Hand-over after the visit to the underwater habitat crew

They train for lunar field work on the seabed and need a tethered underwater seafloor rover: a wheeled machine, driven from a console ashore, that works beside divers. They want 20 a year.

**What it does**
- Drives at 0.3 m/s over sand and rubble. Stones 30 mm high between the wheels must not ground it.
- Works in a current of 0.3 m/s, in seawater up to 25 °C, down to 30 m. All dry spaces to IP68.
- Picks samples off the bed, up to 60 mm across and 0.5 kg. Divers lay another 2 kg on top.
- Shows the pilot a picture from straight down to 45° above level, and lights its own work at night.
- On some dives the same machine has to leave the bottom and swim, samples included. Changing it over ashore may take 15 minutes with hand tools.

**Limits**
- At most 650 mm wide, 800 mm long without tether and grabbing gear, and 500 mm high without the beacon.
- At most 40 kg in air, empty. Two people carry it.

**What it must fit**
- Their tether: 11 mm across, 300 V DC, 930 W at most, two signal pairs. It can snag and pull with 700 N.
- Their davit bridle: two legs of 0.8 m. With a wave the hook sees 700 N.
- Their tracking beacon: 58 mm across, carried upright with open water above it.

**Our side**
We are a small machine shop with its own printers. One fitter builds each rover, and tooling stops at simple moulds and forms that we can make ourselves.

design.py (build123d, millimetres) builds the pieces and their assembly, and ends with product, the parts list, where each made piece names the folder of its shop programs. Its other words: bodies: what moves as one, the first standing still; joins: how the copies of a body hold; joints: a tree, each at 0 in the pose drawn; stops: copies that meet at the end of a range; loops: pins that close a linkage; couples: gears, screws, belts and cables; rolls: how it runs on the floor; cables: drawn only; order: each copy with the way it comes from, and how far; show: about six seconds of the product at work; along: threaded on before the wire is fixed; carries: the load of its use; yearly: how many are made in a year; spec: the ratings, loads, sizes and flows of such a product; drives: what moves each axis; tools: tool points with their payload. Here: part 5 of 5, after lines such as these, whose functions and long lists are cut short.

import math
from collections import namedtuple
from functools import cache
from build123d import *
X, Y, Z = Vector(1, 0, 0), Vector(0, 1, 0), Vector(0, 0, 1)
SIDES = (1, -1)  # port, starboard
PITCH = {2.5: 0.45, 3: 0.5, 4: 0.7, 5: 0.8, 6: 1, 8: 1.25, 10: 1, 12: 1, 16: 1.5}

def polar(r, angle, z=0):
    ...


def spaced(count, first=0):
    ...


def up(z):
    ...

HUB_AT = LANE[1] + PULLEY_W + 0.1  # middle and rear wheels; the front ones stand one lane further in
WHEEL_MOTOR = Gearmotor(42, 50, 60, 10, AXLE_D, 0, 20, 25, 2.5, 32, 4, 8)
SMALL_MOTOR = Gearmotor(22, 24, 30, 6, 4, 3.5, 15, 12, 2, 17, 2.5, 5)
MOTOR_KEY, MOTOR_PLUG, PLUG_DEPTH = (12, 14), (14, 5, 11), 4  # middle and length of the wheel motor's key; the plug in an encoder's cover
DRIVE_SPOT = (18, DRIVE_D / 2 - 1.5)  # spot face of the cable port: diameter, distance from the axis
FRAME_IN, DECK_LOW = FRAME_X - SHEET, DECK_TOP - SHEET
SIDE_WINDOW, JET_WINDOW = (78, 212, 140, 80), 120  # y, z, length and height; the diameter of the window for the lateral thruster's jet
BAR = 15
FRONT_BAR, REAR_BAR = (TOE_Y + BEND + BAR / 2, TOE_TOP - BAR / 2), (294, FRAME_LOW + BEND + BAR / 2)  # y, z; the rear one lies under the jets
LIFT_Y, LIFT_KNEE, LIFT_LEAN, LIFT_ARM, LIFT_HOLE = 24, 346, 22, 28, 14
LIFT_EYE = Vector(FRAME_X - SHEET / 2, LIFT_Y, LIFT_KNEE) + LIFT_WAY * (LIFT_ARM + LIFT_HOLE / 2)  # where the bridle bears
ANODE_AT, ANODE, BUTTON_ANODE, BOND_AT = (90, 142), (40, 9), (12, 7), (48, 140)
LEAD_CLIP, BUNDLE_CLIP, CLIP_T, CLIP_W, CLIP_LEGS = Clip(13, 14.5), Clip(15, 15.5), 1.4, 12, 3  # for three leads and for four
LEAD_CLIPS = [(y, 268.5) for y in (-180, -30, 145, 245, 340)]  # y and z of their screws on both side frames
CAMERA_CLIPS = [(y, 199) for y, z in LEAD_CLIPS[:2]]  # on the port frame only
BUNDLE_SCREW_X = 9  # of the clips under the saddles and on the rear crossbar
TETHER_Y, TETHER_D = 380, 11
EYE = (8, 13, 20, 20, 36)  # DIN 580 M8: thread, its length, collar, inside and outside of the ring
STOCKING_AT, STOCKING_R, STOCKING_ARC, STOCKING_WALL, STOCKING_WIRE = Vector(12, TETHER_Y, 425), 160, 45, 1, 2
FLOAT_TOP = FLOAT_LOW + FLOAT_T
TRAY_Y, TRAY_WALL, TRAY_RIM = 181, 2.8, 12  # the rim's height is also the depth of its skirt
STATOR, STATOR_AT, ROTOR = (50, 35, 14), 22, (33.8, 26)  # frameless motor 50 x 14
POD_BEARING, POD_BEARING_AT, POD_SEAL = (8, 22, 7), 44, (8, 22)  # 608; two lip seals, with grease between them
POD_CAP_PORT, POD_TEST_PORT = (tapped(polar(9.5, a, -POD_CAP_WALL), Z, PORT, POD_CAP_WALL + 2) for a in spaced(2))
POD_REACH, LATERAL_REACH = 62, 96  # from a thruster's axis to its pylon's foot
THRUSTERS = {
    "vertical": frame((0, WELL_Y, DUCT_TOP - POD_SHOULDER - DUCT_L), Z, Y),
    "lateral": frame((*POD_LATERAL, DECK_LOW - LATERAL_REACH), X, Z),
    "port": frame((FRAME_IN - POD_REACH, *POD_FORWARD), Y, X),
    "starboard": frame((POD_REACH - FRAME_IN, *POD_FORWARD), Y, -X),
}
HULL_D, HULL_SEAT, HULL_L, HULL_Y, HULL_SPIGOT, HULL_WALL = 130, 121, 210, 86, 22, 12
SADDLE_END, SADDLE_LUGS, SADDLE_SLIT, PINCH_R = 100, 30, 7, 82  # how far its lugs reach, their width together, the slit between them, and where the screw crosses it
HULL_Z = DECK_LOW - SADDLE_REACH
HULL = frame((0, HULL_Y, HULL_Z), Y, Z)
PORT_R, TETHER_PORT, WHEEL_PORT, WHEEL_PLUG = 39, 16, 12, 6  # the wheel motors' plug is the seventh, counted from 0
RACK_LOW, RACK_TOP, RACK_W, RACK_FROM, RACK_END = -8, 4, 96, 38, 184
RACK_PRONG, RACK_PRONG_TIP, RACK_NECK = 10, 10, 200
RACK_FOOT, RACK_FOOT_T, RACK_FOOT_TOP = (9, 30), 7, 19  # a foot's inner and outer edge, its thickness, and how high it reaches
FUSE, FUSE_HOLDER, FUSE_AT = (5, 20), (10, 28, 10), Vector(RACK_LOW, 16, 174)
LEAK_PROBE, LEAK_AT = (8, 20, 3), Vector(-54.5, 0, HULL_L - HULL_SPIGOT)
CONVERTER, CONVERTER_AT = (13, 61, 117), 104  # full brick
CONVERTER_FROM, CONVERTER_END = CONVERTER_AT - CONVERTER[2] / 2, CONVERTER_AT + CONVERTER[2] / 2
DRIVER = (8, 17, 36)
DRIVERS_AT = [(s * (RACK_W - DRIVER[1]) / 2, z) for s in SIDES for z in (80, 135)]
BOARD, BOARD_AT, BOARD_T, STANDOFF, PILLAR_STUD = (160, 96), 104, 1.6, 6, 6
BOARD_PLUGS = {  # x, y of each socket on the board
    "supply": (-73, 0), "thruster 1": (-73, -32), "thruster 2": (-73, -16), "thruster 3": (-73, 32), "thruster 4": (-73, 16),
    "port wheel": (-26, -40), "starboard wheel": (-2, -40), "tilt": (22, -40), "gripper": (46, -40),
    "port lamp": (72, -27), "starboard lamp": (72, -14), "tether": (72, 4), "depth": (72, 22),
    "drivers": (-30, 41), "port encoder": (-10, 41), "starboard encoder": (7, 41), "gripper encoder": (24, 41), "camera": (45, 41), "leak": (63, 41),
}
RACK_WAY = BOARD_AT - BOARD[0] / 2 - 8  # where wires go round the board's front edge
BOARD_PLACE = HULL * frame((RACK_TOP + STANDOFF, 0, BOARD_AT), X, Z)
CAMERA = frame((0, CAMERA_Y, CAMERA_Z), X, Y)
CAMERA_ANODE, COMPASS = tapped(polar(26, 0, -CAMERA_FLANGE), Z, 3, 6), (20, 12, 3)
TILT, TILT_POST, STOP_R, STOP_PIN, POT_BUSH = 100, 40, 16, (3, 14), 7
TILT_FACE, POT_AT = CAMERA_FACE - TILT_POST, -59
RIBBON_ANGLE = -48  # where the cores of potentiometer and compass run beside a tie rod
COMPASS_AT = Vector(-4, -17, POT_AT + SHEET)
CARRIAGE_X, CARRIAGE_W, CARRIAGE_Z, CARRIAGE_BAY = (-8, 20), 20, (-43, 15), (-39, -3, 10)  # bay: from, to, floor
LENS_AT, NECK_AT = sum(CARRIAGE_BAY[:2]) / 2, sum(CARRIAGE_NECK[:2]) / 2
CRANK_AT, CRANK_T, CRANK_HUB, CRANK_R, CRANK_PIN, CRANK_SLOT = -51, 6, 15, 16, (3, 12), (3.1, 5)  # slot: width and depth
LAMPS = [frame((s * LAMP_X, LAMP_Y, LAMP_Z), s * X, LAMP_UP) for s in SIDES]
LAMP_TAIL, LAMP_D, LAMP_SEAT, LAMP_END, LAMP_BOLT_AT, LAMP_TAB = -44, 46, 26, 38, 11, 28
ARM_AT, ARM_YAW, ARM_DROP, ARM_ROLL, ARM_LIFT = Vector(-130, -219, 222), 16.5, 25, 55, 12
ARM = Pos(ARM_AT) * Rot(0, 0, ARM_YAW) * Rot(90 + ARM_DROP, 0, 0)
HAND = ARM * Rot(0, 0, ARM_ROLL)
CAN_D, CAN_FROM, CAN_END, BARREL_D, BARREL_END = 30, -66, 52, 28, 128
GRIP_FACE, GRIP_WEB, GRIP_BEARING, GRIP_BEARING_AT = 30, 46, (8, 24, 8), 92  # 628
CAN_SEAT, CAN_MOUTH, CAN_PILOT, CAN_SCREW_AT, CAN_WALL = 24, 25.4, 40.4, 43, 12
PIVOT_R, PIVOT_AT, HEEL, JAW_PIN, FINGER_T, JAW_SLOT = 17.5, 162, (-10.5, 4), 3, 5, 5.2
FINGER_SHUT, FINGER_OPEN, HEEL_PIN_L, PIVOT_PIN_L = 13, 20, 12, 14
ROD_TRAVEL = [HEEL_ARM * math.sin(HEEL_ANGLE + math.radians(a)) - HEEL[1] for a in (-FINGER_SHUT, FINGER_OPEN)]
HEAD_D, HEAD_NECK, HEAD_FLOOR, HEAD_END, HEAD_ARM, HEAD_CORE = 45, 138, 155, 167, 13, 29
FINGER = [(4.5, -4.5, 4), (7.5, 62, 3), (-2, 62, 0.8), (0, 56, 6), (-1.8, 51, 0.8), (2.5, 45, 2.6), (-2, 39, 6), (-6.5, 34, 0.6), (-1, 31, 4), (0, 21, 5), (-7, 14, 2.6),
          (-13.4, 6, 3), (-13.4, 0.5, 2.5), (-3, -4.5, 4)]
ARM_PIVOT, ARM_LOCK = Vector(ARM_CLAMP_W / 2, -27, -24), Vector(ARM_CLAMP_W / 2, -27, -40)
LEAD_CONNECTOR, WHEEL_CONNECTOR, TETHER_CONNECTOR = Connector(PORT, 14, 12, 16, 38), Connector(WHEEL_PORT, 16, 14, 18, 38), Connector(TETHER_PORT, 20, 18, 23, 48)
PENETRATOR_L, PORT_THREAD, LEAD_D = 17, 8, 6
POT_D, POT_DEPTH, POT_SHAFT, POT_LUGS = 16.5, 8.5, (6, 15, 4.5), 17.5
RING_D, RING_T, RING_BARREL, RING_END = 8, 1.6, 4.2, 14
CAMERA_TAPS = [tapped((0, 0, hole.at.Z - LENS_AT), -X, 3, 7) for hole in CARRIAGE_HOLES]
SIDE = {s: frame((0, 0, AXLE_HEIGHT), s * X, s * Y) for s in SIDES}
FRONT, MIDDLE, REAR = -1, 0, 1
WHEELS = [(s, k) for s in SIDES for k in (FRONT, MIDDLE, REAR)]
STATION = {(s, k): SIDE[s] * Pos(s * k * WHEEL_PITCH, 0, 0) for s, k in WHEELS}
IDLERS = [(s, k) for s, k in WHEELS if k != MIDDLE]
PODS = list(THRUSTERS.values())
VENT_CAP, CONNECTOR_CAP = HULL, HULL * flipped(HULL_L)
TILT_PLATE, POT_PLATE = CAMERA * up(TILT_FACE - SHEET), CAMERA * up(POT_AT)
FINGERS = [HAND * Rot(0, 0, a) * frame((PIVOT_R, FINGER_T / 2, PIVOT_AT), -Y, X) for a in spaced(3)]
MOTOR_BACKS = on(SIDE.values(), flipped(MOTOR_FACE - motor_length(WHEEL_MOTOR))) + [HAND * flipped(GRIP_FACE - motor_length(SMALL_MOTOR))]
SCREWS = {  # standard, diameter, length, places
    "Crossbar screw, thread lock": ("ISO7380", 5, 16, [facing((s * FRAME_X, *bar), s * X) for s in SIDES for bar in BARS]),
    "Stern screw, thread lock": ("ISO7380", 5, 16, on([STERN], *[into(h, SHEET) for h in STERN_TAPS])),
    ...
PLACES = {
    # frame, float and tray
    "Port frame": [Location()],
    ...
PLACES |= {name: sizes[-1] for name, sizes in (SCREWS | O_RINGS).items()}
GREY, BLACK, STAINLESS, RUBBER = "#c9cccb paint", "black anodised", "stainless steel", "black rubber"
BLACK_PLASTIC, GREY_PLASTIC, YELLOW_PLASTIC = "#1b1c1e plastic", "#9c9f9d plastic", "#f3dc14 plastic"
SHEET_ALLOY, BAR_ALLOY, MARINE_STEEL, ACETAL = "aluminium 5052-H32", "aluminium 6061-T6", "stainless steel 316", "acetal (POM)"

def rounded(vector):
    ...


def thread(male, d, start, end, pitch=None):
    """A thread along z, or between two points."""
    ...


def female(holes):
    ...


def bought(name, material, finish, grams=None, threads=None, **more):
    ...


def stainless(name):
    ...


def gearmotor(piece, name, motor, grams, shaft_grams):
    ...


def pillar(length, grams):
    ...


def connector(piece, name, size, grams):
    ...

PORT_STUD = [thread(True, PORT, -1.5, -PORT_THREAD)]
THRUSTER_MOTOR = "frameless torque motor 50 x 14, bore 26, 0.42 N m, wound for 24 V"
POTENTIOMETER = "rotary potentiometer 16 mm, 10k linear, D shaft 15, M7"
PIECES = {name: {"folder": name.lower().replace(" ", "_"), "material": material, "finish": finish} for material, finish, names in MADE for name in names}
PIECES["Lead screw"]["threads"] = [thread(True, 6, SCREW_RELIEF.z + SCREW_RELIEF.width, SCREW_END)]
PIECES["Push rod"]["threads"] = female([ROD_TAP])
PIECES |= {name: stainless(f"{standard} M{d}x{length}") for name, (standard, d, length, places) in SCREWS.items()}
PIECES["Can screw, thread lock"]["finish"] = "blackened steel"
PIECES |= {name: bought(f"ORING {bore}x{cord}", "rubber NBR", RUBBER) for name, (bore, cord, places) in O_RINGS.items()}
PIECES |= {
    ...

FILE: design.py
    **gearmotor("Wheel motor", "planetary gear motor 42 mm, 24 V, 38 rpm, 7.5 N m, keyed shaft 12, encoder", WHEEL_MOTOR, 690, 29),
    **gearmotor("Tilt motor", "planetary gear motor 22 mm, 24 V, 6 rpm, 0.4 N m, slip clutch at 0.6 N m", SMALL_MOTOR, 95, 2),
    **gearmotor("Gripper motor", "planetary gear motor 22 mm, 24 V, 120 rpm, 0.45 N m, encoder", SMALL_MOTOR, 105, 2),
    "Motor plug": bought("keyed crimp plug, 6 poles, 2 mm pitch, 3 A", "PA6", "white plastic", 0.8),
    "Thruster stator": bought(THRUSTER_MOTOR, "laminated silicon steel and potted copper", "copper", 112),
    "Thruster rotor": bought(THRUSTER_MOTOR, "steel ring with neodymium magnets", "nickel", 49),
    "Potentiometer": bought(POTENTIOMETER, "zinc steel", "zinc steel", 6.5, [thread(True, POT_BUSH, 1, 7, 0.75)]),
    "Potentiometer shaft": bought(POTENTIOMETER, "aluminium", "aluminium", 1.6),
    "Potentiometer nut": bought("panel nut M7 x 0.75, 10 across flats", "brass", "nickel", 0.8, [thread(False, POT_BUSH, 0, 2, 0.75)]),
    "Tilt post": pillar(TILT_POST, 8.9),
    "Board camera": bought("colour board camera 30 x 30 with M12 lens, 12 V, 1.5 W", "aluminium", BLACK_PLASTIC, 35, female(CAMERA_TAPS)),
    "Compass": bought("compass, gyro and tilt module 20 x 12, 9 axes, I2C, 5 V", "FR4", "#2456a6 plastic", 2),
    "Power converter": bought("full-brick isolated converter, 300 V to 24 V, 1200 W, 94% efficient, with over-temperature cut-out", "aluminium and potting", BLACK_PLASTIC, 240),
    "Thruster driver": bought("sensorless brushless speed controller, 24 V, 20 A, reversing, with its current limit set to 6.3 A", "board in sleeve", "#2456a6 plastic", 16),
    "Fuse holder": bought("shrouded chassis holder for a 5 x 20 fuse, 400 V, 10 A", "PBT-GF30 V0 and brass", BLACK_PLASTIC, 4),
    "Tether fuse": bought("ceramic cartridge fuse 5 x 20, T 5 A, 400 V DC", "ceramic and brass", "white plastic", 1),
    "Earth tag": bought("bare ring terminal 2.5 mm2, M4", "copper, tinned", "tin", 1.5),
    "Toothed washer": bought("toothed lock washer DIN 6798 A, M4, 4.3 x 8 x 0.5, stainless", MARINE_STEEL, STAINLESS, 0.15),
    "Bonding nut": stainless("ISO10511 M4"),
    "Accessory nut": stainless("ISO10511 M4"),
    "Carrier washer": stainless("ISO7089 M5"),
    "Guard washer": stainless("ISO7089 M5"),
    "Leak probe": bought("self-adhesive sponge leak probe 20 x 8 x 3, two leads", "FR4 and sponge", "#2456a6 plastic", 1),
    "Penetrator": bought("potted cable penetrator M10 x 1 with face seal, for 6 mm cable", BAR_ALLOY, BLACK, 8, PORT_STUD),
    **connector("Lead", "keyed wet-mate connector M10 x 1 with face seal, 8 pins, 10 A", LEAD_CONNECTOR, 18),
    **connector("Wheel", "keyed wet-mate connector M12 x 1 with face seal, 12 pins, 5 A", WHEEL_CONNECTOR, 24),
    **connector("Tether", "keyed wet-mate connector M16 x 1.5 with face seal, 8 pins, 600 V, 10 A", TETHER_CONNECTOR, 50),
    "Depth sensor": bought("depth and temperature sensor, 30 bar, I2C, M10 x 1 with face seal", MARINE_STEEL, STAINLESS, 15, PORT_STUD),
    "Port plug": bought("screw plug DIN908 M10x1 with face seal, stainless, hexagon socket 5", MARINE_STEEL, STAINLESS, 7.3, PORT_STUD),
    "Lifting eye": bought("eye bolt DIN580 M8, 140 kg, stainless A4, with thread lock", MARINE_STEEL, STAINLESS, 47, [thread(True, EYE[0], 0, -EYE[1])]),
    "Soft shackle": bought("soft shackle of 4 mm polyethylene rope, breaks at 14 kN", "braided HMPE rope", "dark grey plastic", 3, flexible=True),
    "Tether stocking": bought("single-eye cable stocking for 10 to 12 mm cable, stainless wire mesh, holds 2 kN", MARINE_STEEL, STAINLESS, 18, flexible=True),
    "Bulb holder": bought("ceramic lamp holder GY6.35 on a flange, two holes 23 apart", "ceramic", "white plastic", 10),
    "Halogen bulb": bought("halogen capsule GY6.35, 24 V, 50 W", "glass", "clear", 3),
    "Lamp globe": bought("borosilicate glass globe 42 x 64, wall 3.5, with ground bore, lead-in and rim", "glass", "clear", 60),
    "Globe seat": bought("flat PTFE ring 35 x 45 x 2", "PTFE", "white plastic", 2.8),
    "Beacon sleeve": bought("flexible rubber pipe coupling, bore 58, 83 long", "rubber EPDM", RUBBER, 125),
    "Sleeve band clamp": bought("worm-drive band clamp 50 to 70, 12.5 wide, stainless", MARINE_STEEL, STAINLESS, 24),
    "Thruster band clamp": bought("worm-drive band clamp 50 to 70, 12.5 wide, stainless", MARINE_STEEL, STAINLESS, 24, flexible=True),
    "Camera band clamp": bought("worm-drive band clamp 70 to 90, 12.5 wide, stainless", MARINE_STEEL, STAINLESS, 27, flexible=True),
    "Gripper band clamp": bought("worm-drive band clamp 25 to 40, 12.5 wide, stainless", MARINE_STEEL, STAINLESS, 18),
    "Anode": bought("zinc button anode 40 x 9 with a cast-in M5 nut", "zinc", "zinc", 64, [thread(False, 5, 0, ANODE[1])]),
    "Button anode": bought("zinc button anode 12 x 7, for an M3 screw", "zinc", "zinc", 5.2),
    "Lead clip": bought("nylon P-clip 13 mm, 12 wide, M5, black", "pa6", BLACK_PLASTIC, 1.43),
    "Bundle clip": bought("nylon P-clip 15 mm, 12 wide, M5, black", "pa6", BLACK_PLASTIC, 1.57),
    "Clip nut": stainless("ISO7040 M5"),
    "Arm nut": stainless("ISO7040 M5"),
    "Arm washer": stainless("ISO7089 M5"),
}


# ---------------------------------------------------------------- bodies and joints

def nth(number, *names):
    return [f"{name}-{number}" for name in names]


def some(name, first=1, count=None):
    """So many copies of a piece from the first on; without a count, all the rest."""
    return [f"{name}-{first + k}" for k in range(count or len(PLACES[name]) - first + 1)]


def share(name, host, count):
    """The copies on one of several like units, which carry so many each."""
    return some(name, (host - 1) * count + 1, count)


def point(place, at=(0, 0, 0)):
    return rounded((place * Pos(at)).position)


def way(place, along=Z):
    return rounded((place * Pos(along)).position - place.position)


def hinge(name, parent, place, axis=Z, at=(0, 0, 0), **more):
    return {"name": name, "type": "hinge", "on": parent, "moves": name, "at": point(place, at), "axis": way(place, axis), **more}


SIDE_NUMBER = {1: 1, -1: 2}
WHEEL_NAME = {(s, k): f"{'port' if s > 0 else 'starboard'} {('middle', 'rear', 'front')[k]} wheel" for s, k in WHEELS}
THRUSTER_NAMES = [f"{name} thruster" for name in THRUSTERS]
PROPELLERS = some("Right propeller") + some("Left propeller")
PYLONS = ["Thruster pylon-1", "Lateral pylon-1", *some("Thruster pylon", 2)]
SCREW_TURNS = [round(-360 * travel / PITCH[6], 1) for travel in reversed(ROD_TRAVEL)]


def axle_of(wheel):
    return f"{('Drive', 'Idler', 'Front')[wheel[1]]} axle-{SIDE_NUMBER[wheel[0]]}"


def wheel_body(wheel):
    n, copies = SIDE_NUMBER[wheel[0]], nth(WHEELS.index(wheel) + 1, "Wheel hub", "Tyre", "Wheel pin") + [axle_of(wheel)]
    if wheel in IDLERS:
        return copies + nth(IDLERS.index(wheel) + 1, "Idler key", "Idler pulley") + nth(n, "Axle spacer") * (wheel[1] == REAR)
    return copies + nth(n, "Drive key", "Wheel motor shaft", "Socket bearing inner ring", "Axle bearing inner ring") + share("Drive pulley", n, 2)


def propeller_body(n):
    copies = nth(n, "Thruster shaft", "Thruster rotor", "Thruster shaft circlip", "Propeller pin", "Propeller washer", "Propeller nut")
    return copies + share("Thruster bearing inner ring", n, 2) + [PROPELLERS[n - 1]]


BODIES = {
    "frame": ["Deck-1"],
    **{name: wheel_body(wheel) for wheel, name in WHEEL_NAME.items()},
    **{name: propeller_body(n) for n, name in enumerate(THRUSTER_NAMES, 1)},
    "camera tilt": nth(1, "Camera carriage", "Board camera", "Stop pin", "Tilt motor shaft", "Carriage set screw") + some("Camera screw"),
    "tilt sensor": nth(1, "Sensor crank", "Crank pin", "Potentiometer shaft", "Crank set screw, nylon patch"),
    "gripper mount": nth(1, "Gripper clamp", "Gripper can", "Gripper barrel", "Gripper head", "Gripper boot", "Gripper band clamp", "Gripper motor", "Screw bearing outer ring")
    + [copy for name in ("Gripper O-ring", "Gripper motor screw, thread lock", "Head screw, thread lock", "Can screw, thread lock") for copy in some(name)]
    + [copy for name in ("Arm pinch screw, nylon patch", "Arm bolt", "Arm washer", "Arm nut") for copy in some(name)]
    + ["Penetrator-9", "Motor plug-3", *nth(7, "Button anode", "Button anode screw")],
    "gripper screw": nth(1, "Lead screw", "Motor dog", "Gripper motor shaft", "Screw bearing inner ring", "Screw washer", "Screw nut, thread lock", "Dog set screw, thread lock"),
    "gripper rod": nth(1, "Push rod", "Rod circlip") + some("Rod O-ring"),
    **{f"finger {n}": nth(n, "Finger", "Heel pin", "Pivot pin") for n in (1, 2, 3)},
}

JOINTS = [
    *[hinge(name, "frame", STATION[wheel] * up(HUB_AT), wheel[0] * Z) for wheel, name in WHEEL_NAME.items()],
    *[hinge(name, "frame", pod * up(POD_BEARING_AT)) for name, pod in zip(THRUSTER_NAMES, PODS)],
    hinge("camera tilt", "frame", CAMERA, range=[-TILT, TILT]),
    hinge("tilt sensor", "frame", POT_PLATE, range=[-TILT, TILT]),
    hinge("gripper mount", "frame", ARM, -X, ARM_PIVOT, range=[0, ARM_LIFT], holds_by=["Gripper bracket-1", "Gripper clamp-1"]),
    hinge("gripper screw", "gripper mount", HAND * up(GRIP_BEARING_AT), range=SCREW_TURNS),
    hinge("gripper rod", "gripper mount", HAND * up(HEAD_NECK), range=[round(travel, 2) for travel in ROD_TRAVEL]) | {"type": "slide"},
    *[hinge(f"finger {n}", "gripper mount", finger * up(FINGER_T / 2), -Z, range=[-FINGER_SHUT, FINGER_OPEN]) for n, finger in enumerate(FINGERS, 1)],
]


def joined(how, copies, hosts):
    """Copies that are shared evenly, in order, among their hosts."""
    return [[copy, hosts[k * len(hosts) // len(copies)], how] for k, copy in enumerate(copies)]


HOUSINGS, THRUSTER_SHAFTS = some("Thruster housing", 1, 4), some("Thruster shaft", 1, 4)
JOINS = [  # bearings, seals, bushes and grooved pins are drawn at the size of their seats
    *joined("press", some("Deck nut"), ["Deck-1"]),
    *joined("press", some("Hanger nut"), ["Thruster bracket-1"] + some("Camera hanger")),
    *joined("press", some("Axle bush"), some("Axle carrier")),
    *joined("press", some("Axle seal"), some("Drive nose")),
    *joined("press", some("Socket bearing inner ring", 1, 2), some("Drive axle")),
    *joined("press", some("Axle bearing inner ring", 1, 2), some("Drive axle")),
    *joined("press", some("Motor plug"), [*some("Wheel motor"), "Gripper motor-1"]),
    *joined("press", some("Wheel pin"), [axle_of(wheel) for wheel in WHEELS]),
    *joined("press", some("Thruster seal"), HOUSINGS),
    *joined("press", some("Thruster bearing inner ring", 1, 8), THRUSTER_SHAFTS),
    *joined("press", some("Propeller pin"), THRUSTER_SHAFTS),
    *joined("press", nth(1, "Stop pin", "Crank pin"), nth(1, "Camera carriage", "Sensor crank")),
    *joined("press", some("Pivot pin"), some("Finger")),
    *joined("press", some("Heel pin"), some("Finger")),
    *joined("press", some("Halogen bulb"), some("Bulb holder")),  # its pins stand in sprung contacts
    *joined("glue", some("Thruster stator", 1, 4), HOUSINGS),
    *joined("glue", some("Thruster rotor", 1, 4), THRUSTER_SHAFTS),
    *joined("glue", some("Thruster driver"), ["Board rack-1"]),  # on thermal tape
    *joined("glue", ["Bumper strip-1", "Leak probe-1", "Compass-1"], ["Crossbar-1", "Connector cap-1", "Potentiometer plate-1"]),
    *joined("glue", some("Trim float"), ["Deck-1"]),
    *[["Soft shackle-1", eye, "tie"] for eye in nth(1, "Lifting eye", "Tether stocking")],
    *joined("snap", ["Tether fuse-1"], ["Fuse holder-1"]),
    *joined("snap", ["Rod circlip-1"], ["Push rod-1"]),
    *joined("clamp", some("Thruster band clamp"), HOUSINGS),
    *joined("clamp", some("Thruster band clamp"), PYLONS),
    *joined("clamp", some("Saddle"), ["Electronics tube-1"]),
    *joined("clamp", some("Camera band clamp"), some("Camera cap")),
    *joined("clamp", some("Camera band clamp"), some("Camera hanger")),
    *joined("clamp", ["Sleeve band clamp-1", "Gripper band clamp-1", "Gripper clamp-1"], ["Beacon sleeve-1", "Gripper boot-1", "Gripper can-1"]),
    *joined("clamp", ["Camera shade-1", "Gripper boot-1"], ["Camera tube-1", "Gripper can-1"]),  # rubber that is stretched on
    *joined("press", ["Beacon sleeve-1"], ["Sleeve socket-1"]),  # stretched on, then held by its band clamp
]


# ---------------------------------------------------------------- order of assembly

def put(copies, along=None, travel=0, place=Location()):
    step = {"put": [copies] if isinstance(copies, str) else copies}
    return step | ({"from": way(place, along), "travel": travel} if along else {})


def each(copies, along, travel, place=Location()):
    return [put(copy, along, travel, place) for copy in copies]


def fit(copies, travel=None):
    """Steps in which copies come in along their own axes; those of one direction go in together."""
    steps = {}
    for copy in copies:
        name, number = copy.rsplit("-", 1)
        along = way(PLACES[name][int(number) - 1])
        steps.setdefault(tuple(along), {"put": [], "from": along, "travel": travel or SCREWS[name][2] + 3})["put"].append(copy)
    return list(steps.values())


def laid(copy, how):
    return {"put": [copy], "in_place": how}


def built(name, steps, along=None, travel=0, place=Location()):
    """A group that is built aside, and then put."""
    return [{"group": name, "steps": steps}, put("@" + name, along, travel, place)]


def rings(piece, n):
    return nth(n, piece + " outer ring", piece + " inner ring")


def anode_steps(n):
    return fit([f"Button anode-{n}"], 5) + fit([f"Button anode screw-{n}"])


def tag_steps(n, fastener):
    """A ring terminal on its toothed washer."""
    return fit([f"Toothed washer-{n}"], 12) + fit([f"Earth tag-{n}"], 12) + fit([fastener], 12)


def thruster_steps(n):
    pod = PODS[n - 1]
    return [
        put(f"Thruster housing-{n}"),
        *[put(rings("Thruster bearing", k), -Z, 70, pod) for k in (2 * n, 2 * n - 1)],
        *each(nth(n, "Thruster bore circlip", "Thruster stator"), -Z, 55, pod),
        *built(f"rotor {n}", [put(f"Thruster shaft-{n}"), put(f"Thruster rotor-{n}", -Z, 20, pod)], -Z, 110, pod),
        *each([f"Thruster shaft circlip-{n}", *share("Thruster seal", n, 2)], Z, 55, pod),
        *built(f"thruster cap {n}", [put(f"Thruster cap-{n}"), put(f"Thruster O-ring-{n}", Z, 10, pod), *fit(nth(n, "Penetrator"), 12), *anode_steps(n)], -Z, 20, pod),
        *fit(share("Thruster cap screw, thread lock", n, 3)),
        *fit([f"Port plug-{3 + n}"], 12),  # after a vacuum test through its port
        put(PYLONS[n - 1], X, 10, pod),
        laid(f"Thruster band clamp-{n}", "threaded"),
        put(f"Propeller pin-{n}", X, 20, pod),
        put(f"Duct-{n}", Z, 50, pod),
        *fit(share("Duct screw, nylon patch", n, 3)),
        *each([PROPELLERS[n - 1], *nth(n, "Propeller washer", "Propeller nut")], Z, 40, pod),
        put(f"Duct grille-{n}", Z, 30, pod),
        *fit(share("Grille screw, nylon patch", n, 3)),
    ]


def drive_steps(s):
    n, side = SIDE_NUMBER[s], SIDE[s]
    axle = [put(f"Drive axle-{n}"), put(rings("Socket bearing", n), -Z, 15, side), put(rings("Axle bearing", n), Z, 130, side)]
    motor = [
        put(nth(n, "Wheel motor", "Wheel motor shaft")),
        put(f"Motor mount-{n}", Z, 30, side),
        *fit(share("Wheel motor screw, thread lock", n, 4), 35),
        *built(f"drive axle {n}", axle, Z, 30, side),
    ]
    return [
        put(f"Drive nose-{n}"),
        *each(share("Nose O-ring", n, 2)[::-1], -Z, 25, side),
        *built(f"wheel motor {n}", motor, -Z, 155, side),
        *fit(share("Mount screw", n, 2)),
        *each(share("Axle seal", n, 2), Z, 115, side),
        *fit([f"Motor plug-{n}"], 8),  # the lead's service loop reaches out of the tube's end
    ]


def electronics_steps():
    cap = [put("Connector cap-1"), *each(some("Housing O-ring", 3), Z, 20, CONNECTOR_CAP), put(["Tether socket-1", "Wheel socket-1", "Depth sensor-1", *some("Lead socket", 1, 9)], Z, 12, HULL)]
    rack = [
        put("Board rack-1"),
        *built("connector cap", [*cap, put("Leak probe-1", -Z, 10, HULL), *tag_steps(1, "Earth screw-1")], Z, 35, HULL),
        *fit(some("Rack screw, thread lock")),
        *fit(some("Board standoff"), 10),
        put(["Power converter-1", "Fuse holder-1", *some("Thruster driver")], -X, 40, HULL),
        *fit([*some("Converter screw"), "Fuse holder screw-1"], 25),
        put("Tether fuse-1", -X, 10, HULL),
        put("Control board-1", X, 20, HULL),
        *fit(some("Board screw")),
    ]
    return [
        put("Electronics tube-1"),
        put("Saddle-1", -Z, 60, HULL),
        put("Saddle-2", Z, 60, HULL),
        *fit(some("Pinch screw, nylon patch")),
        *fit(some("Bundle clip", 1, 2), 12),
        *fit(some("Bundle screw, nylon patch", 1, 2)),
        *built("rack", rack, Z, HULL_L, HULL),
        *built("vent cap", [put("Vent cap-1"), *each(some("Housing O-ring", 1, 2), Z, 20, VENT_CAP)], -Z, 30, HULL),
        *fit(some("Toothed washer", 6), 3),
        *fit(some("Housing screw, nylon patch")),
        *[step for n in (2, 3) for step in tag_steps(n, f"Earth screw-{n}")],
        *fit(["Port plug-1"], 12),
    ]

def camera_steps():
    carriage = [put("Camera carriage-1"), put("Stop pin-1", Z, 15, CAMERA), put("Board camera-1", -X, 25, CAMERA), *fit(some("Camera screw"))]
    sensors = [
        put("Potentiometer plate-1"),
        put(nth(1, "Potentiometer", "Potentiometer shaft"), -Z, 25, CAMERA),
        put(nth(1, "Potentiometer nut", "Compass"), Z, 20, CAMERA),
        *built("crank", [put("Sensor crank-1"), *fit(["Crank pin-1"], 10)], Z, 12, CAMERA),
        *fit(["Crank set screw, nylon patch-1"], 12),
    ]
    chassis = [  # it is wired and tried on the bench
        put("Tilt plate-1"),
        put(nth(1, "Tilt motor", "Tilt motor shaft"), Z, 20, CAMERA),
        *fit(some("Tilt motor screw, nylon patch")),
        put(some("Tie rod"), -Z, 10, CAMERA),
        *fit(some("Tie screw, nylon patch", 3)),
        *built("port camera cap", [put("Camera cap-1"), *each(some("Camera O-ring", 1, 2), -Z, 20, CAMERA), put(["Penetrator-8", "Lead socket-10"], Z, 12, CAMERA), *fit(some("Tilt post"), 10)], Z, 65, CAMERA),
        *fit(some("Plate screw")),
        *built("carriage", carriage, -Z, 85, CAMERA),
        *fit(["Carriage set screw-1"], 20),
        *built("sensors", sensors, -Z, 20, CAMERA),
        *fit(some("Tie screw, nylon patch", 1, 2)),
    ]
    return [
        put("Camera tube-1"),
        put("Camera shade-1", Z, 75, CAMERA),
        *built("camera chassis", chassis, Z, 150, CAMERA),
        *built("starboard camera cap", [put("Camera cap-2"), *each(some("Camera O-ring", 3), Z, 30, CAMERA)], -Z, 20, CAMERA),
        *fit(some("Port plug", 2, 2), 12),
        *anode_steps(5),
        *anode_steps(6),
        *[step for n in (1, 2) for step in built(f"hanger {n}", [put(f"Camera hanger-{n}"), *fit(share("Hanger nut", n + 1, 2), 5)], Y, 10)],
        *[laid(copy, "threaded") for copy in some("Camera band clamp")],
    ]


def lamp_steps(n):
    lamp = LAMPS[n - 1]
    inside = [*each(nth(n, "Globe seat", "Lamp O-ring", "Bulb holder"), Z, 30, lamp), *fit(share("Holder screw", n, 2))]
    return [put(f"Lamp body-{n}"), *fit([f"Penetrator-{4 + n}"], 12), *inside, *each(nth(n, "Halogen bulb", "Lamp globe", "Lamp collar"), Z, 95, lamp)]


def gripper_steps():
    motor = [put(nth(1, "Gripper motor", "Gripper motor shaft")), put("Motor dog-1", Z, 20, HAND), *fit(["Dog set screw, thread lock-1"])]
    spindle = [put("Lead screw-1"), put(rings("Screw bearing", 1), Z, 30, HAND), *each(nth(1, "Screw washer", "Screw nut, thread lock"), Z, 25, HAND)]
    jaws = [put("Push rod-1"), *each(some("Rod O-ring")[::-1], -Z, 40, HAND)]
    for n, finger in enumerate(FINGERS, 1):
        jaws += built(f"finger {n}", [put(f"Finger-{n}"), put(f"Heel pin-{n}", Z, 12, finger)], X, 20, finger)
    head = [put("Gripper head-1"), put("Gripper O-ring-2", -Z, 20, HAND), *built("jaws", jaws, Z, 65, HAND), put("Rod circlip-1", -Z, 20, HAND), *fit(some("Pivot pin"), 18)]
    return [
        put("Gripper barrel-1"),
        put("Gripper O-ring-1", -Z, 10, HAND),
        *built("gripper motor", motor, -Z, 30, HAND),
        *fit(some("Gripper motor screw, thread lock"), 105),
        *built("spindle", spindle, Z, 80, HAND),
        *built("head", head, Z, 35, HAND),  # the motor runs to draw the rod onto its screw
        *fit(some("Head screw, thread lock")),
        *fit(["Motor plug-3"], 8),  # the lead's service loop reaches out of the can's mouth
        *built("can", [put("Gripper can-1"), put("Gripper boot-1", -Z, 105, HAND), *fit(["Penetrator-9"], 12)], -Z, 95, HAND),
        *fit(some("Can screw, thread lock")),
        put("Gripper band clamp-1", -Z, 100, HAND),
        put("Gripper clamp-1", -Z, 75, ARM),
        *fit(some("Arm pinch screw, nylon patch")),
        *anode_steps(7),
    ]


def gripper_mount_steps():
    return [
        *built("gripper base", [put("Gripper base-1"), put("Skid block-1", -Z, 10), *fit(some("Skid screw"))], Z, 80),
        put("Base cleat-1", Z, 30),
        *fit(some("Cleat screw, thread lock")),
        put("Gripper riser-1", X, 60),
        *each(nth(1, "Gripper bracket", "Gripper cheek"), Z, 20),
        *fit(some("Riser bolt, nylon patch")),
        *built("gripper", gripper_steps(), Z, 60),
        *fit(some("Arm washer", 1, 2), 5),
        *fit(some("Arm bolt")),
        *fit(some("Arm washer", 3), 8),
        *fit(some("Arm nut"), 8),
    ]


def deck_steps():
    vertical = [*thruster_steps(1), *built("thruster bracket", [put("Thruster bracket-1"), *fit(some("Hanger nut", 1, 2), 5)], Y, 10), *fit(some("Foot screw, nylon patch", 1, 2))]
    return [
        put("Deck-1"),
        *fit(some("Deck nut"), 6),
        put(some("Float post"), Z, 10),
        *fit(some("Post screw, thread lock")),
        put("Sleeve socket-1", Z, 10),
        *fit(some("Socket screw, nylon patch"), 65),
        *fit(["Accessory screw-1"]),
        *fit(["Accessory nut-1"], 10),
        *built("vertical thruster", vertical, -Z, 70),
        *fit(some("Hanger screw, thread lock", 1, 2)),
        *[step for n in (1, 2) for step in built(f"lamp {n}", lamp_steps(n), -Z, 70)],
        *fit(some("Lamp bolt, nylon patch")),
        *built("camera", camera_steps(), -Z, 150),
        *fit(some("Hanger screw, thread lock", 3)),
        *built("lateral thruster", thruster_steps(2), -Z, 150),
        *built("electronics", electronics_steps(), -Z, 170),
        *fit(some("Foot screw, nylon patch", 3, 2) + some("Foot screw, nylon patch", 9)),
        put(some("Trim float"), -Z, 10),
        put(["Tether plug-1", "Wheel plug-1", *some("Lead plug", 1, 9)], Y, 12),
        put("Lead plug-10", X, 12),
    ]


def side_steps(s):
    """A wheel rail with its carriers, side frame, anode and forward thruster."""
    n = SIDE_NUMBER[s]
    rail = [put(f"Wheel rail-{n}")]
    for k in (2 * n - 1, 2 * n):
        rail += built(f"carrier {k}", [put(f"Axle carrier-{k}"), *fit(share("Axle bush", k, 2), 12)], -s * X, 25)
    rail += [*fit(share("Carrier washer", n, 2), 5), *fit(share("Carrier screw, nylon patch", n, 2)), put(("Port frame-1", "Starboard frame-1")[n - 1], Z, 10)]
    rail += fit(some("Rail screw, thread lock", 1, 6) if s > 0 else some("Rail screw, thread lock", 7))
    rail += [put(f"Anode-{n}", -s * X, 10), *fit(nth(n, "Anode screw, thread lock", "Bonding screw")), *tag_steps(3 + n, f"Bonding nut-{n}")]
    clips = (1, len(CAMERA_CLIPS + LEAD_CLIPS)) if s > 0 else (1 + len(CAMERA_CLIPS + LEAD_CLIPS),)
    rail += [*fit(some("Clip screw", *clips)), *fit(some("Lead clip", *clips), 12), *fit(some("Clip nut", *clips), 12)]
    return rail + built(THRUSTER_NAMES[n + 1], thruster_steps(n + 2), -s * X, 40) + fit(share("Foot screw, nylon patch", n + 2, 2))


def wheel_steps(s):
    n, side = SIDE_NUMBER[s], SIDE[s]
    front, rear = 2 * n - 1, 2 * n
    steps = [
        put(f"Guard liner-{n}", Z, 100, side),
        put(nth(n, "Front axle", "Idler axle"), -Z, 125, side),
        put(f"Axle spacer-{n}", Z, 100, side),
        put([f"Drive key-{n}", *share("Idler key", n, 2)], X, 6, side),
    ]
    for k in (front, rear):  # an endless belt slides on slack with its two pulleys; then the carrier is swung to tension it
        steps += built(f"belt {k}", [put(nth(k, "Drive pulley", "Idler pulley")), laid(f"Wheel belt-{k}", "wound")], Z, 100, side)
    steps += each(nth(n, "Front guard", "Rear guard"), Z, 100, side) + fit(share("Guard washer", n, 2) + share("Guard washer", n + 2, 2), 5)
    steps += fit(share("Front guard screw, nylon patch", n, 2)) + fit(share("Rear guard screw, nylon patch", n, 2))
    for k in range(3 * n - 2, 3 * n + 1):
        steps += built(f"wheel {k}", [put(f"Wheel hub-{k}"), put(f"Tyre-{k}", Z, 70, side)], Z, 70, side)
    return steps + [put(share("Wheel pin", n, 3), Z, 40)]


ORDER = [
    put("Drive tube-1"),
    *fit(["Penetrator-7"], 12),
    *[step for s in SIDES for step in built(f"wheel drive {SIDE_NUMBER[s]}", drive_steps(s), s * X, 150)],
    *built("port side", side_steps(1), X, 120),
    *fit(share("Rail bolt, thread lock", 1, 4)),
    put(some("Ballast bar") + nth(1, "Crossbar", "Rear crossbar"), -X, 25),
    *fit(share("Ballast bolt, nylon patch", 1, 4) + share("Crossbar screw, thread lock", 1, 2)),
    *built("starboard side", side_steps(-1), -X, 120),
    *fit(share("Rail bolt, thread lock", 2, 4) + share("Ballast bolt, nylon patch", 2, 4) + share("Crossbar screw, thread lock", 2, 2)),
    put("Bumper strip-1", Z, 10),
    *fit(["Bundle clip-3"], 12),
    *fit(["Bundle screw, nylon patch-3"]),
    *wheel_steps(1),
    *wheel_steps(-1),
    *gripper_mount_steps(),
    *built("deck", deck_steps(), Z, 200),
    *fit(some("Deck screw, thread lock")),
    *built("stern bar", [put("Stern bar-1"), *fit(["Lifting eye-1"], 16)], Y, 45),
    *fit(some("Stern screw, thread lock")),
    laid("Soft shackle-1", "tied"),
    laid("Tether stocking-1", "threaded"),
    *built("sleeve", [put("Beacon sleeve-1"), put("Sleeve band clamp-1", -Z, 25)], Z, 60),
    put("Float-1", Z, 90),
    put("Tray-1", Z, 220),
    put(some("Float washer"), Z, 15),
    *fit(some("Float screw, nylon patch")),
]


# ---------------------------------------------------------------- cables

def cable(d, corners, finish=RUBBER, bodies=("frame",), radii=None):
    """Straight runs from corner to corner, with round bends. The first points lie on the bodies named, the rest on the last of them."""
    corners = [Vector(corner) for corner in corners]
    ways = [(b - a).normalized() for a, b in zip(corners, corners[1:])]
    through = [(corners[0], ways[0])]
    for corner, before, after, radius in zip(corners[1:], ways, ways[1:], radii or [3.4 * d] * len(ways)):
        tangent = radius * math.tan(math.radians(before.get_angle(after) / 2))
        through += [(corner - before * tangent, before), (corner + after * tangent, after)]
    through.append((corners[-1], ways[-1]))
    return {"d": d, "finish": finish, "through": [[bodies[min(k, len(bodies) - 1)], rounded(at), rounded(along)] for k, (at, along) in enumerate(through)]}


def coil(start, end, first, turns):
    """The corners of a service loop round the z axis, from one (radius, z) to another, from that angle on."""
    count = round(6 * turns)
    return [polar(start[0] + (end[0] - start[0]) * k / count, first + 60 * k, start[1] + (end[1] - start[1]) * k / count) for k in range(count + 1)]


def hull_plug(number):
    """Which copy of which connector stands in that port of the connector cap."""
    return ("Wheel connector", 1) if number == WHEEL_PLUG else ("Lead connector", number - (number > WHEEL_PLUG))


def tail(name, number, beyond=0):
    """Where a lead leaves a plug or a penetrator, or a point so far beyond."""
    length = {"Penetrator": PENETRATOR_L, "Lead connector": LEAD_CONNECTOR.length, "Wheel connector": WHEEL_CONNECTOR.length, "Tether connector": TETHER_CONNECTOR.length}[name]
    return Vector(point(PLACES[name][number - 1], Z * (length + beyond)))


def root(name, number, beyond=0):
    """Where the wires leave a socket or a penetrator on its dry side, or a point so far beyond."""
    return Vector(point(PLACES[name][number - 1], -Z * (PORT_THREAD + beyond)))


LOOP = 26  # how far a lead runs straight out of its plug
TETHER_SPREAD = 4.5  # the tether's signals leave its socket so far over the middle, its power so far under it


def lead(unit, corners, lane, plug, bodies=("frame",), further=0):
    """From a unit, round those corners, aft along a lane (x, z), and into a plug on the electronics housing."""
    loop = tail(*hull_plug(plug), LOOP + further)
    return cable(LEAD_D, [unit, *corners, (lane[0], loop.Y, lane[1]), loop, tail(*hull_plug(plug))], bodies=bodies)


def clipped(s, angle):
    """The lane of one of the three leads in a side's clips; angle 0 lies outboard."""
    across = polar(LEAD_D / math.sqrt(3), angle)
    return s * (FRAME_IN - LEAD_CLIP.bore / 2 - CLIP_T + across.X), LEAD_CLIPS[0][1] + LEAD_CLIP.reach + across.Y


def bundled(angle):
    """The lane of one of the four leads in the clips along the keel; angle 0 lies to port."""
    across = polar(LEAD_D / math.sqrt(2), angle)
    return BUNDLE_SCREW_X - BUNDLE_CLIP.reach + across.X, (REAR_BAR[1] + BAR / 2 + HULL_Z - SADDLE_END) / 2 + across.Y


def at_y(lane, y):
    return lane[0], y, lane[1]


def under_jet(side, upper):
    """The corners of a camera's lead through its two low clips, under the lateral thruster's jet between them, and up to its lane; side 1 lies outboard."""
    (first, z), (last, z) = CAMERA_CLIPS
    x = FRAME_IN - LEAD_CLIP.bore / 2 - CLIP_T + side * LEAD_D / 2
    low, dip = (x, z - LEAD_CLIP.reach), (x, DECK_LOW - LATERAL_REACH - JET_WINDOW / 2 + LEAD_D / 2)
    return [at_y(low, first - 25), at_y(low, first + 15), at_y(dip, first + 40), at_y(dip, last - 45), at_y(low, last - 18), at_y(low, last + 16), at_y(upper, LEAD_CLIPS[2][0] - 20)]


def wires(place, d, colours, *corners, across=Y, **more):
    """Cores side by side inside a housing, by their corners in its own axes."""
    shifts = [across * d * (k - (len(colours) - 1) / 2) for k in range(len(colours))]
    return [cable(d, [point(place, Vector(corner) + shift) for corner in corners], f"{colour} plastic", **more) for colour, shift in zip(colours, shifts)]


def within(place, at):
    return Vector(point(place.inverse(), at))


def board_plug(name, above=0):
    return within(HULL, point(BOARD_PLACE, (*BOARD_PLUGS[name], BOARD_T + above)))


def round_neck(over):
    """Low-voltage wires pass outside the rack's neck; the gap between its feet is kept for the tether's cores."""
    return [over, (over.X - 6, math.copysign(34, over.Y), RACK_NECK - 1), (RACK_LOW - 8, math.copysign(39, over.Y), RACK_NECK - 1)]


def from_board(name, port, colours):
    """From a socket on the board, over its parts and into a port of the connector cap."""
    over, end = board_plug(name, 20), within(HULL, port)
    if end.X > 0:
        corners = [over, (end.X, end.Y, RACK_END + 10)]
    elif abs(end.Y) > RACK_FOOT[1]:
        corners = [over, (over.X - 6, 0.85 * end.Y, RACK_NECK - 4), (end.X, end.Y, RACK_NECK)]
    else:
        corners = [*round_neck(over), (end.X, end.Y, RACK_NECK)]
    return wires(HULL, 1.6, colours, board_plug(name), *corners, end)


def from_tether(colour, across, *corners):
    """A core, insulated for 600 V, from the tether's socket, between the rack's feet, to a terminal under the rack."""
    start = within(HULL, root("Tether connector", 1)) + Vector(-TETHER_SPREAD, across, 0)
    return wires(HULL, 2, [colour], start, (start.X, start.Y, RACK_NECK), *corners)


def driver_wires(number, plug):
    """A thruster driver's fused supply and its command from the board, and its three phases to a port."""
    (y, z), outlet, end = DRIVERS_AT[number - 1], board_plug(f"thruster {number}", 20), within(HULL, root(*hull_plug(plug)))
    x, low, half = RACK_LOW - DRIVER[0] / 2, RACK_LOW - CONVERTER[0] - 4, DRIVER[2] / 2
    lane = x if z < CONVERTER_AT else low
    supply = [outlet, (outlet.X, outlet.Y, RACK_WAY), (lane, outlet.Y, RACK_WAY), (lane, outlet.Y, RACK_WAY + 12), (lane, y, CONVERTER_FROM + 4)]
    supply += [] if z < CONVERTER_AT else [(low, y, z - half - 16), (x, y, z - half - 5)]
    phases = [(x, y, z + half + 5), (low, y, z + half + 16), (low, y, RACK_END - 12)] if z < CONVERTER_AT else [(x, y, RACK_END - 12), (x, 0.95 * y, RACK_END + 6)]
    command = [(outlet.X - 2, y / 5, RACK_WAY), (low - 4, y / 5, RACK_WAY), (low - 4, y, z - 12), (low - 4, y, z), (x - DRIVER[0] / 2, y, z)]
    return [
        *wires(HULL, 2, PAIR, board_plug(f"thruster {number}"), *supply, (x, y, z - half)),
        *wires(HULL, 1.8, PHASES, (x, y, z + half), *phases, (end.X, end.Y, HULL_L - 6), end),
        *wires(HULL, 1, ["white"], board_plug("drivers"), board_plug("drivers", 18), *command),
    ]


def tag_end(number, beyond=0):
    """Where a wire enters a ring terminal, or a point so far beyond."""
    return Vector(point(PLACES["Earth tag"][number - 1], (RING_END + beyond, 0, RING_BARREL / 2)))


PAIR, PHASES, SIGNALS = ["red", "black"], ["blue", "white", "green"], ["grey", "white"]
CAMERA_SOCKET = [polar(14.5, 45, 78), within(CAMERA, root("Lead connector", 10))]
STOCKING_KNEE = STOCKING_AT + Z * STOCKING_R * math.tan(math.radians(STOCKING_ARC / 2))
TETHER_WAY = [  # corners and their radii: a slack loop from the plug, then the stocking and the free tether
    ((0, TETHER_Y + 45, HULL_Z), 45), ((48, TETHER_Y + 32, 335), 45), (STOCKING_AT - Z * 25, 45), (STOCKING_KNEE, STOCKING_R),
    (STOCKING_KNEE + Z.rotate(Axis.Y, -STOCKING_ARC) * 92, 40), ((-190, TETHER_Y, 522), 400),
]
UPPER, OUTER, LOWER = ({s: clipped(s, angle) for s in SIDES} for angle in (120, 0, 240))
KEEL_PORT, KEEL_TOP, KEEL_STARBOARD, KEEL_LOW = (bundled(angle) for angle in spaced(4))
LAMP_LEAD_Y, LAMP_LEAD_Z, KEEL_FROM = -214, 305, 95
SPIRAL = coil((17.5, NECK_AT), (24, NECK_AT), 300, 3 / 2)  # of the camera's cores round the carriage's neck

# Supply: the console ashore (stop button, contactor, insulation monitor) feeds 300 V DC, 3.1 A, an earth core, and RS-485 and video pairs down the tether.
# The live core passes the 5 A fuse to the power converter. The earth core ends on its own screw in the connector cap; toothed washers under the housing's screws
# carry it on to the tube and the vent cap, and two straps from there to the side frames and their anodes. The seats and threads of these screws are left bare.
# The thrusters, the camera's caps and the gripper, which hang in plastic or bands, have anodes of their own.
# 24 V, 50 A from the converter, through the board's shunt: four thruster drivers (a 15 A fuse each; 6.3 A at full thrust, and limited to that)
# and the rest of the board (a 15 A fuse; 11.2 A at most), 36.4 A in all. The controller reads the rail's current and voltage, throttles the thrusters from 36 A,
# and lights the lamps only under water, one after the other, each with a pulse-width ramp of 0.5 s that keeps a cold filament under 3 A on average.
# A diode and a capacitor carry it through the blowing of a fuse.
# 12 V, 0.15 A from the board: camera. 5 V, 0.1 A from the board: controller, encoders, potentiometer, compass, depth sensor, leak probe.
# Plugs: 1 starboard lamp and 10 port lamp (the board's lamp switches, 2.1 A and a time-lag 3.15 A fuse each); 2 gripper motor and encoder (bridge 4, limited to 0.53 A);
# 3 lateral, 4 starboard, 5 vertical and 7 port thruster (a driver each, two pins to a phase);
# 6 both wheel motors (bridges 1 and 2, limited to 2.9 A) and both channels of each one's encoder; 8 tilt motor (bridge 3); 9 camera, potentiometer and compass.
# The stop button opens the contactor, and a watchdog stops all drives. Each signal lead is drawn as one to four cores
CABLES = [
    cable(TETHER_D, [tail("Tether connector", 1), *[corner for corner, radius in TETHER_WAY], (-470, TETHER_Y, 355)], "#2fe08a plastic", radii=[radius for corner, radius in TETHER_WAY]),
    # Every lead runs taut from clip to clip past the ducts, and no free length of it reaches a duct's mouth.
    lead(tail("Penetrator", 1), [tail("Penetrator", 1, 32), at_y(KEEL_TOP, 70)], KEEL_TOP, 5),
    lead(tail("Penetrator", 2), [tail("Penetrator", 2, 50), at_y(LOWER[-1], -65)], LOWER[-1], 3),
    lead(tail("Penetrator", 3), [tail("Penetrator", 3, 36), at_y(KEEL_PORT, KEEL_FROM)], KEEL_PORT, 7),
    lead(tail("Penetrator", 4), [tail("Penetrator", 4, 36), at_y(KEEL_STARBOARD, KEEL_FROM)], KEEL_STARBOARD, 4),
    *[lead(tail("Penetrator", n), [tail("Penetrator", n, 21), (s * 4, LAMP_LEAD_Y, LAMP_LEAD_Z), at_y(UPPER[s], LAMP_LEAD_Y)], UPPER[s], plug) for s, n, plug in ((1, 5, 10), (-1, 6, 1))],
    lead(tail("Penetrator", 7), [tail("Penetrator", 7, 28), at_y(KEEL_LOW, 70)], KEEL_LOW, 6, further=8),
    lead(tail("Penetrator", 8), [tail("Penetrator", 8, 8), (180, -262, 197), *under_jet(1, OUTER[1])], OUTER[1], 8, further=8),
    lead(tail("Lead connector", 10), [tail("Lead connector", 10, 30), *under_jet(-1, LOWER[1])], LOWER[1], 9),
    lead(tail("Penetrator", 9), [tail("Penetrator", 9, 14), (-180, -98, 268), at_y(OUTER[-1], -58)], OUTER[-1], 2, ("gripper mount", "frame"), further=8),
    *from_tether("red", 1.5, FUSE_AT + Vector(-6, -10, 15), FUSE_AT + Vector(-6, -10, FUSE_HOLDER[0] / 2)),
    *wires(HULL, 2, ["red"], FUSE_AT + Vector(-6, 10, -FUSE_HOLDER[0] / 2), (FUSE_AT.X - 6, FUSE_AT.Y + 10, CONVERTER_END)),
    *from_tether("black", -0.5, (FUSE_AT.X - 6, -2, FUSE_AT.Z + 15), (FUSE_AT.X - 6, -2, CONVERTER_END)),
    *from_tether("green", -2.5, (-14, -6, RACK_NECK - 8), (-20, -24, RACK_NECK - 6), within(HULL, tag_end(1, 14)), within(HULL, tag_end(1))),
    *[cable(2.5, [tag_end(n), tag_end(n, 18), tag_end(n + 2, 18), tag_end(n + 2)], "green plastic") for n in (2, 3)],
    *wires(HULL, 1, SIGNALS, board_plug("leak"), *round_neck(board_plug("leak", 20)), LEAK_AT + Vector(14, 0, -1.5), LEAK_AT + Vector(LEAK_PROBE[0] / 2, 0, -1.5)),
    *wires(HULL, 3.2, PAIR, (RACK_LOW - 6.5, 0, CONVERTER_FROM), (RACK_LOW - 6.5, 0, RACK_WAY - 8), board_plug("supply", 26) - Z * 23, board_plug("supply", 26), board_plug("supply")),
    *[core for number, plug in enumerate((5, 7, 4, 3), 1) for core in driver_wires(number, plug)],
    *from_board("tether", root("Tether connector", 1) + Z * TETHER_SPREAD, SIGNALS),
    *from_board("depth", root("Depth sensor", 1), SIGNALS),
    *[core for name, plug in (("starboard lamp", 1), ("port lamp", 10), ("gripper", 2), ("port wheel", 6), ("starboard wheel", 6), ("tilt", 8)) for core in from_board(name, root(*hull_plug(plug)), PAIR)],
    *[core for name, plug in (("gripper encoder", 2), ("port encoder", 6), ("starboard encoder", 6), ("camera", 9)) for core in from_board(name, root(*hull_plug(plug)), SIGNALS)],
    # service loops: each lets its motor, cap or holder come out far enough to be unplugged or unsoldered
    *[core for side in SIDE.values() for core in wires(side, 1.2, PAIR + SIGNALS, (0, DRIVE_SPOT[1] - PORT_THREAD, 2.5), (0, 14, 2.5), *coil((21, 2.5), (13, 8.5), 150, 13 / 6), (0, -12, 8.5), (0, -MOTOR_PLUG[1] / 2, 8.5), across=Z)],
    *[core for pod in PODS for core in wires(pod, 1.8, PHASES, POD_CAP_PORT.at + Z * PORT_THREAD, POD_CAP_PORT.at + Z * 16, *coil((12, 5), (12, 15), 60, 5 / 6), (STATOR[1] / 2 + 2, 3, STATOR_AT - 4))],
    *[core for lamp in LAMPS for core in wires(lamp, 1.6, PAIR, (0, 0, LAMP_TAIL + PORT_THREAD), (0, 0, LAMP_TAIL + 14), *coil((4, LAMP_TAIL + 21), (4, LAMP_END - 11), 0, 2), (0, 0, LAMP_END - 4), (0, 0, LAMP_END))],
    *wires(HAND, 1, PAIR + SIGNALS, (0, 0, CAN_FROM + PORT_THREAD), (0, 0, CAN_FROM + CAN_WALL + 3), *coil((8.5, CAN_FROM + CAN_WALL + 4), (8.5, -42), 90, 2), (0, 0, -41),
           within(HAND, point(MOTOR_BACKS[2], Z * (MOTOR_PLUG[2] - PLUG_DEPTH))), across=X, bodies=("gripper mount",)),
    *wires(CAMERA, 1.2, PAIR, within(CAMERA, root("Penetrator", 8)), within(CAMERA, root("Penetrator", 8, 4)), polar(9, 225, 79), across=polar(1, 135)),
    *wires(CAMERA, 1.2, PAIR + ["yellow"], (-10, 8, LENS_AT + 12), polar(20, 156, LENS_AT + 12), polar(20, 200, -5), polar(19, 250, 2), *SPIRAL, polar(24.5, 175, NECK_AT),
           polar(24.5, 180, 16), polar(24.5, 180, 34), polar(18, 110, 58), *CAMERA_SOCKET, across=Y + Z, bodies=("camera tilt",) * 17 + ("frame",)),
    *wires(CAMERA, 0.9, PAIR + ["white"], (0, -POT_LUGS, POT_AT - 3.5), polar(17, RIBBON_ANGLE, POT_AT - 3.5), polar(17, RIBBON_ANGLE, POT_AT + 5.5), polar(29.5, RIBBON_ANGLE, POT_AT + 5.5),
           polar(29.5, RIBBON_ANGLE, 40), polar(18, -5, 58), *CAMERA_SOCKET, across=polar(1, RIBBON_ANGLE + 90)),
    *wires(CAMERA, 0.9, PAIR + SIGNALS, COMPASS_AT + Vector(COMPASS[0] / 2, -2, 1.5), polar(28, RIBBON_ANGLE, COMPASS_AT.Z + 1.5), polar(28, RIBBON_ANGLE, 40), polar(17, -5, 58), *CAMERA_SOCKET),
]

product = {
    "name": "Tethered underwater seafloor rover",
    "yearly": 20,
    "pieces": PIECES,
    "bodies": BODIES,
    "joins": JOINS,
    "joints": JOINTS,
    "stops": [
        *[{"joint": "gripper mount", "at": at, "between": ["Arm bolt-2", "Gripper bracket-1"]} for at in (0, ARM_LIFT)],
        {"joint": "gripper rod", "at": round(ROD_TRAVEL[1], 2), "between": ["Rod circlip-1", "Gripper head-1"]},
    ],
    "loops": [
        *[{"between": ["gripper rod", f"finger {n}"], "type": "slot", "at": point(finger, (*HEEL, FINGER_T / 2)), "axis": way(finger), "along": way(finger, X)} for n, finger in enumerate(FINGERS, 1)],
        {"between": ["camera tilt", "tilt sensor"], "type": "slot", "at": point(CAMERA, (CRANK_R, 0, CARRIAGE_Z[0] + 2)), "axis": way(CAMERA), "along": way(CAMERA, X)},
    ],
    "couples": [
        *[{"follows": WHEEL_NAME[s, k], "drive": WHEEL_NAME[s, MIDDLE], "between": nth(n, "Idler pulley", "Drive pulley"), "belt": f"Wheel belt-{n}"} for n, (s, k) in enumerate(IDLERS, 1)],
        {"follows": "gripper rod", "drive": "gripper screw", "ratio": -PITCH[6] / 360, "between": ["Push rod-1", "Lead screw-1"]},
    ],
    "rolls": {"along": [0, -1, 0], "wheels": [[name, f"Tyre-{n}"] for n, name in enumerate(WHEEL_NAME.values(), 1)]},
    "drives": [  # peak: what the driver's current limit, or the tilt motor's slip clutch, lets through
        *[{"joint": WHEEL_NAME[s, MIDDLE], "by": nth(n, "Wheel motor", "Wheel motor shaft"), "rated": 7.5, "peak": 7.8, "speed": 228} for s, n in SIDE_NUMBER.items()],
        *[{"joint": name, "by": nth(n, "Thruster stator", "Thruster rotor"), "rated": 0.42, "peak": 0.42, "speed": 18000} for n, name in enumerate(THRUSTER_NAMES, 1)],
        {"joint": "camera tilt", "by": nth(1, "Tilt motor", "Tilt motor shaft"), "rated": 0.4, "peak": 0.6, "speed": 36},
        {"joint": "gripper screw", "by": nth(1, "Gripper motor", "Gripper motor shaft"), "rated": 0.45, "peak": 0.46, "speed": 720},
    ],
    "tools": [
        {"on": "Gripper head-1", "at": point(HAND, Z * (PIVOT_AT + 50)), "payload_kg": 0.5},
        {"on": "Tray-1", "at": [0, TRAY_Y, FLOAT_TOP + TRAY_WALL], "payload_kg": 2},
    ],
    "cables": CABLES,
    "order": ORDER,
    "carries": [{"on": ["Tray-1"], "newtons": 20}],
    "show": [  # the gripper's mount has no drive: a hand sets it between dives and tightens its two bolts
        {"light": True, "seconds": 0.3},
        {"move": {"roll": 250, "gripper mount": 0, "gripper screw": SCREW_TURNS[0], "camera tilt": 45, **{name: 720 for name in THRUSTER_NAMES}}, "seconds": 2},
        {"move": {"gripper mount": 0, "gripper screw": SCREW_TURNS[1], "camera tilt": -55}, "seconds": 2},
        {"move": {"roll": 0, "gripper mount": ARM_LIFT, "camera tilt": 0, **{name: 0 for name in THRUSTER_NAMES}}, "seconds": 2},
    ],
    # As built it weighs 36.0 kg and displaces 31.6 litres: in seawater it is 35 N heavy, with its centre of buoyancy 80 mm over its centre of mass.
    # With the two ballast bars taken out it is neutral, and swims.
    # It is launched level, on a bridle with two legs of 0.8 m from the lugs of its side frames (700 N with a wave); ashore, two people carry it by the crossbar and the stern bar.
    "spec": {
        "grams": 31500, "depth_m": 30, "volts": 300, "watts": 930, "ip": 68,
        "work": [{"drive": "gripper screw", "by": "motor", "out": "finger 1", "travel": FINGER_SHUT + FINGER_OPEN, "newtons": 40 * FINGER[2][1], "rated": 450}],
        "loads": [
            {"joint": "gripper mount", "newton_metres": 15},
            {"on": "Lifting eye-1", "newtons": 700, "way": [0, 0, 1]},
            *[{"on": side, "newtons": 365, "way": [-0.25 * s, 0, 0.97], "at": [s * LIFT_EYE.X, LIFT_Y, LIFT_EYE.Z]} for s, side in zip(SIDES, nth(1, "Port frame", "Starboard frame"))],
        ],
    },
}
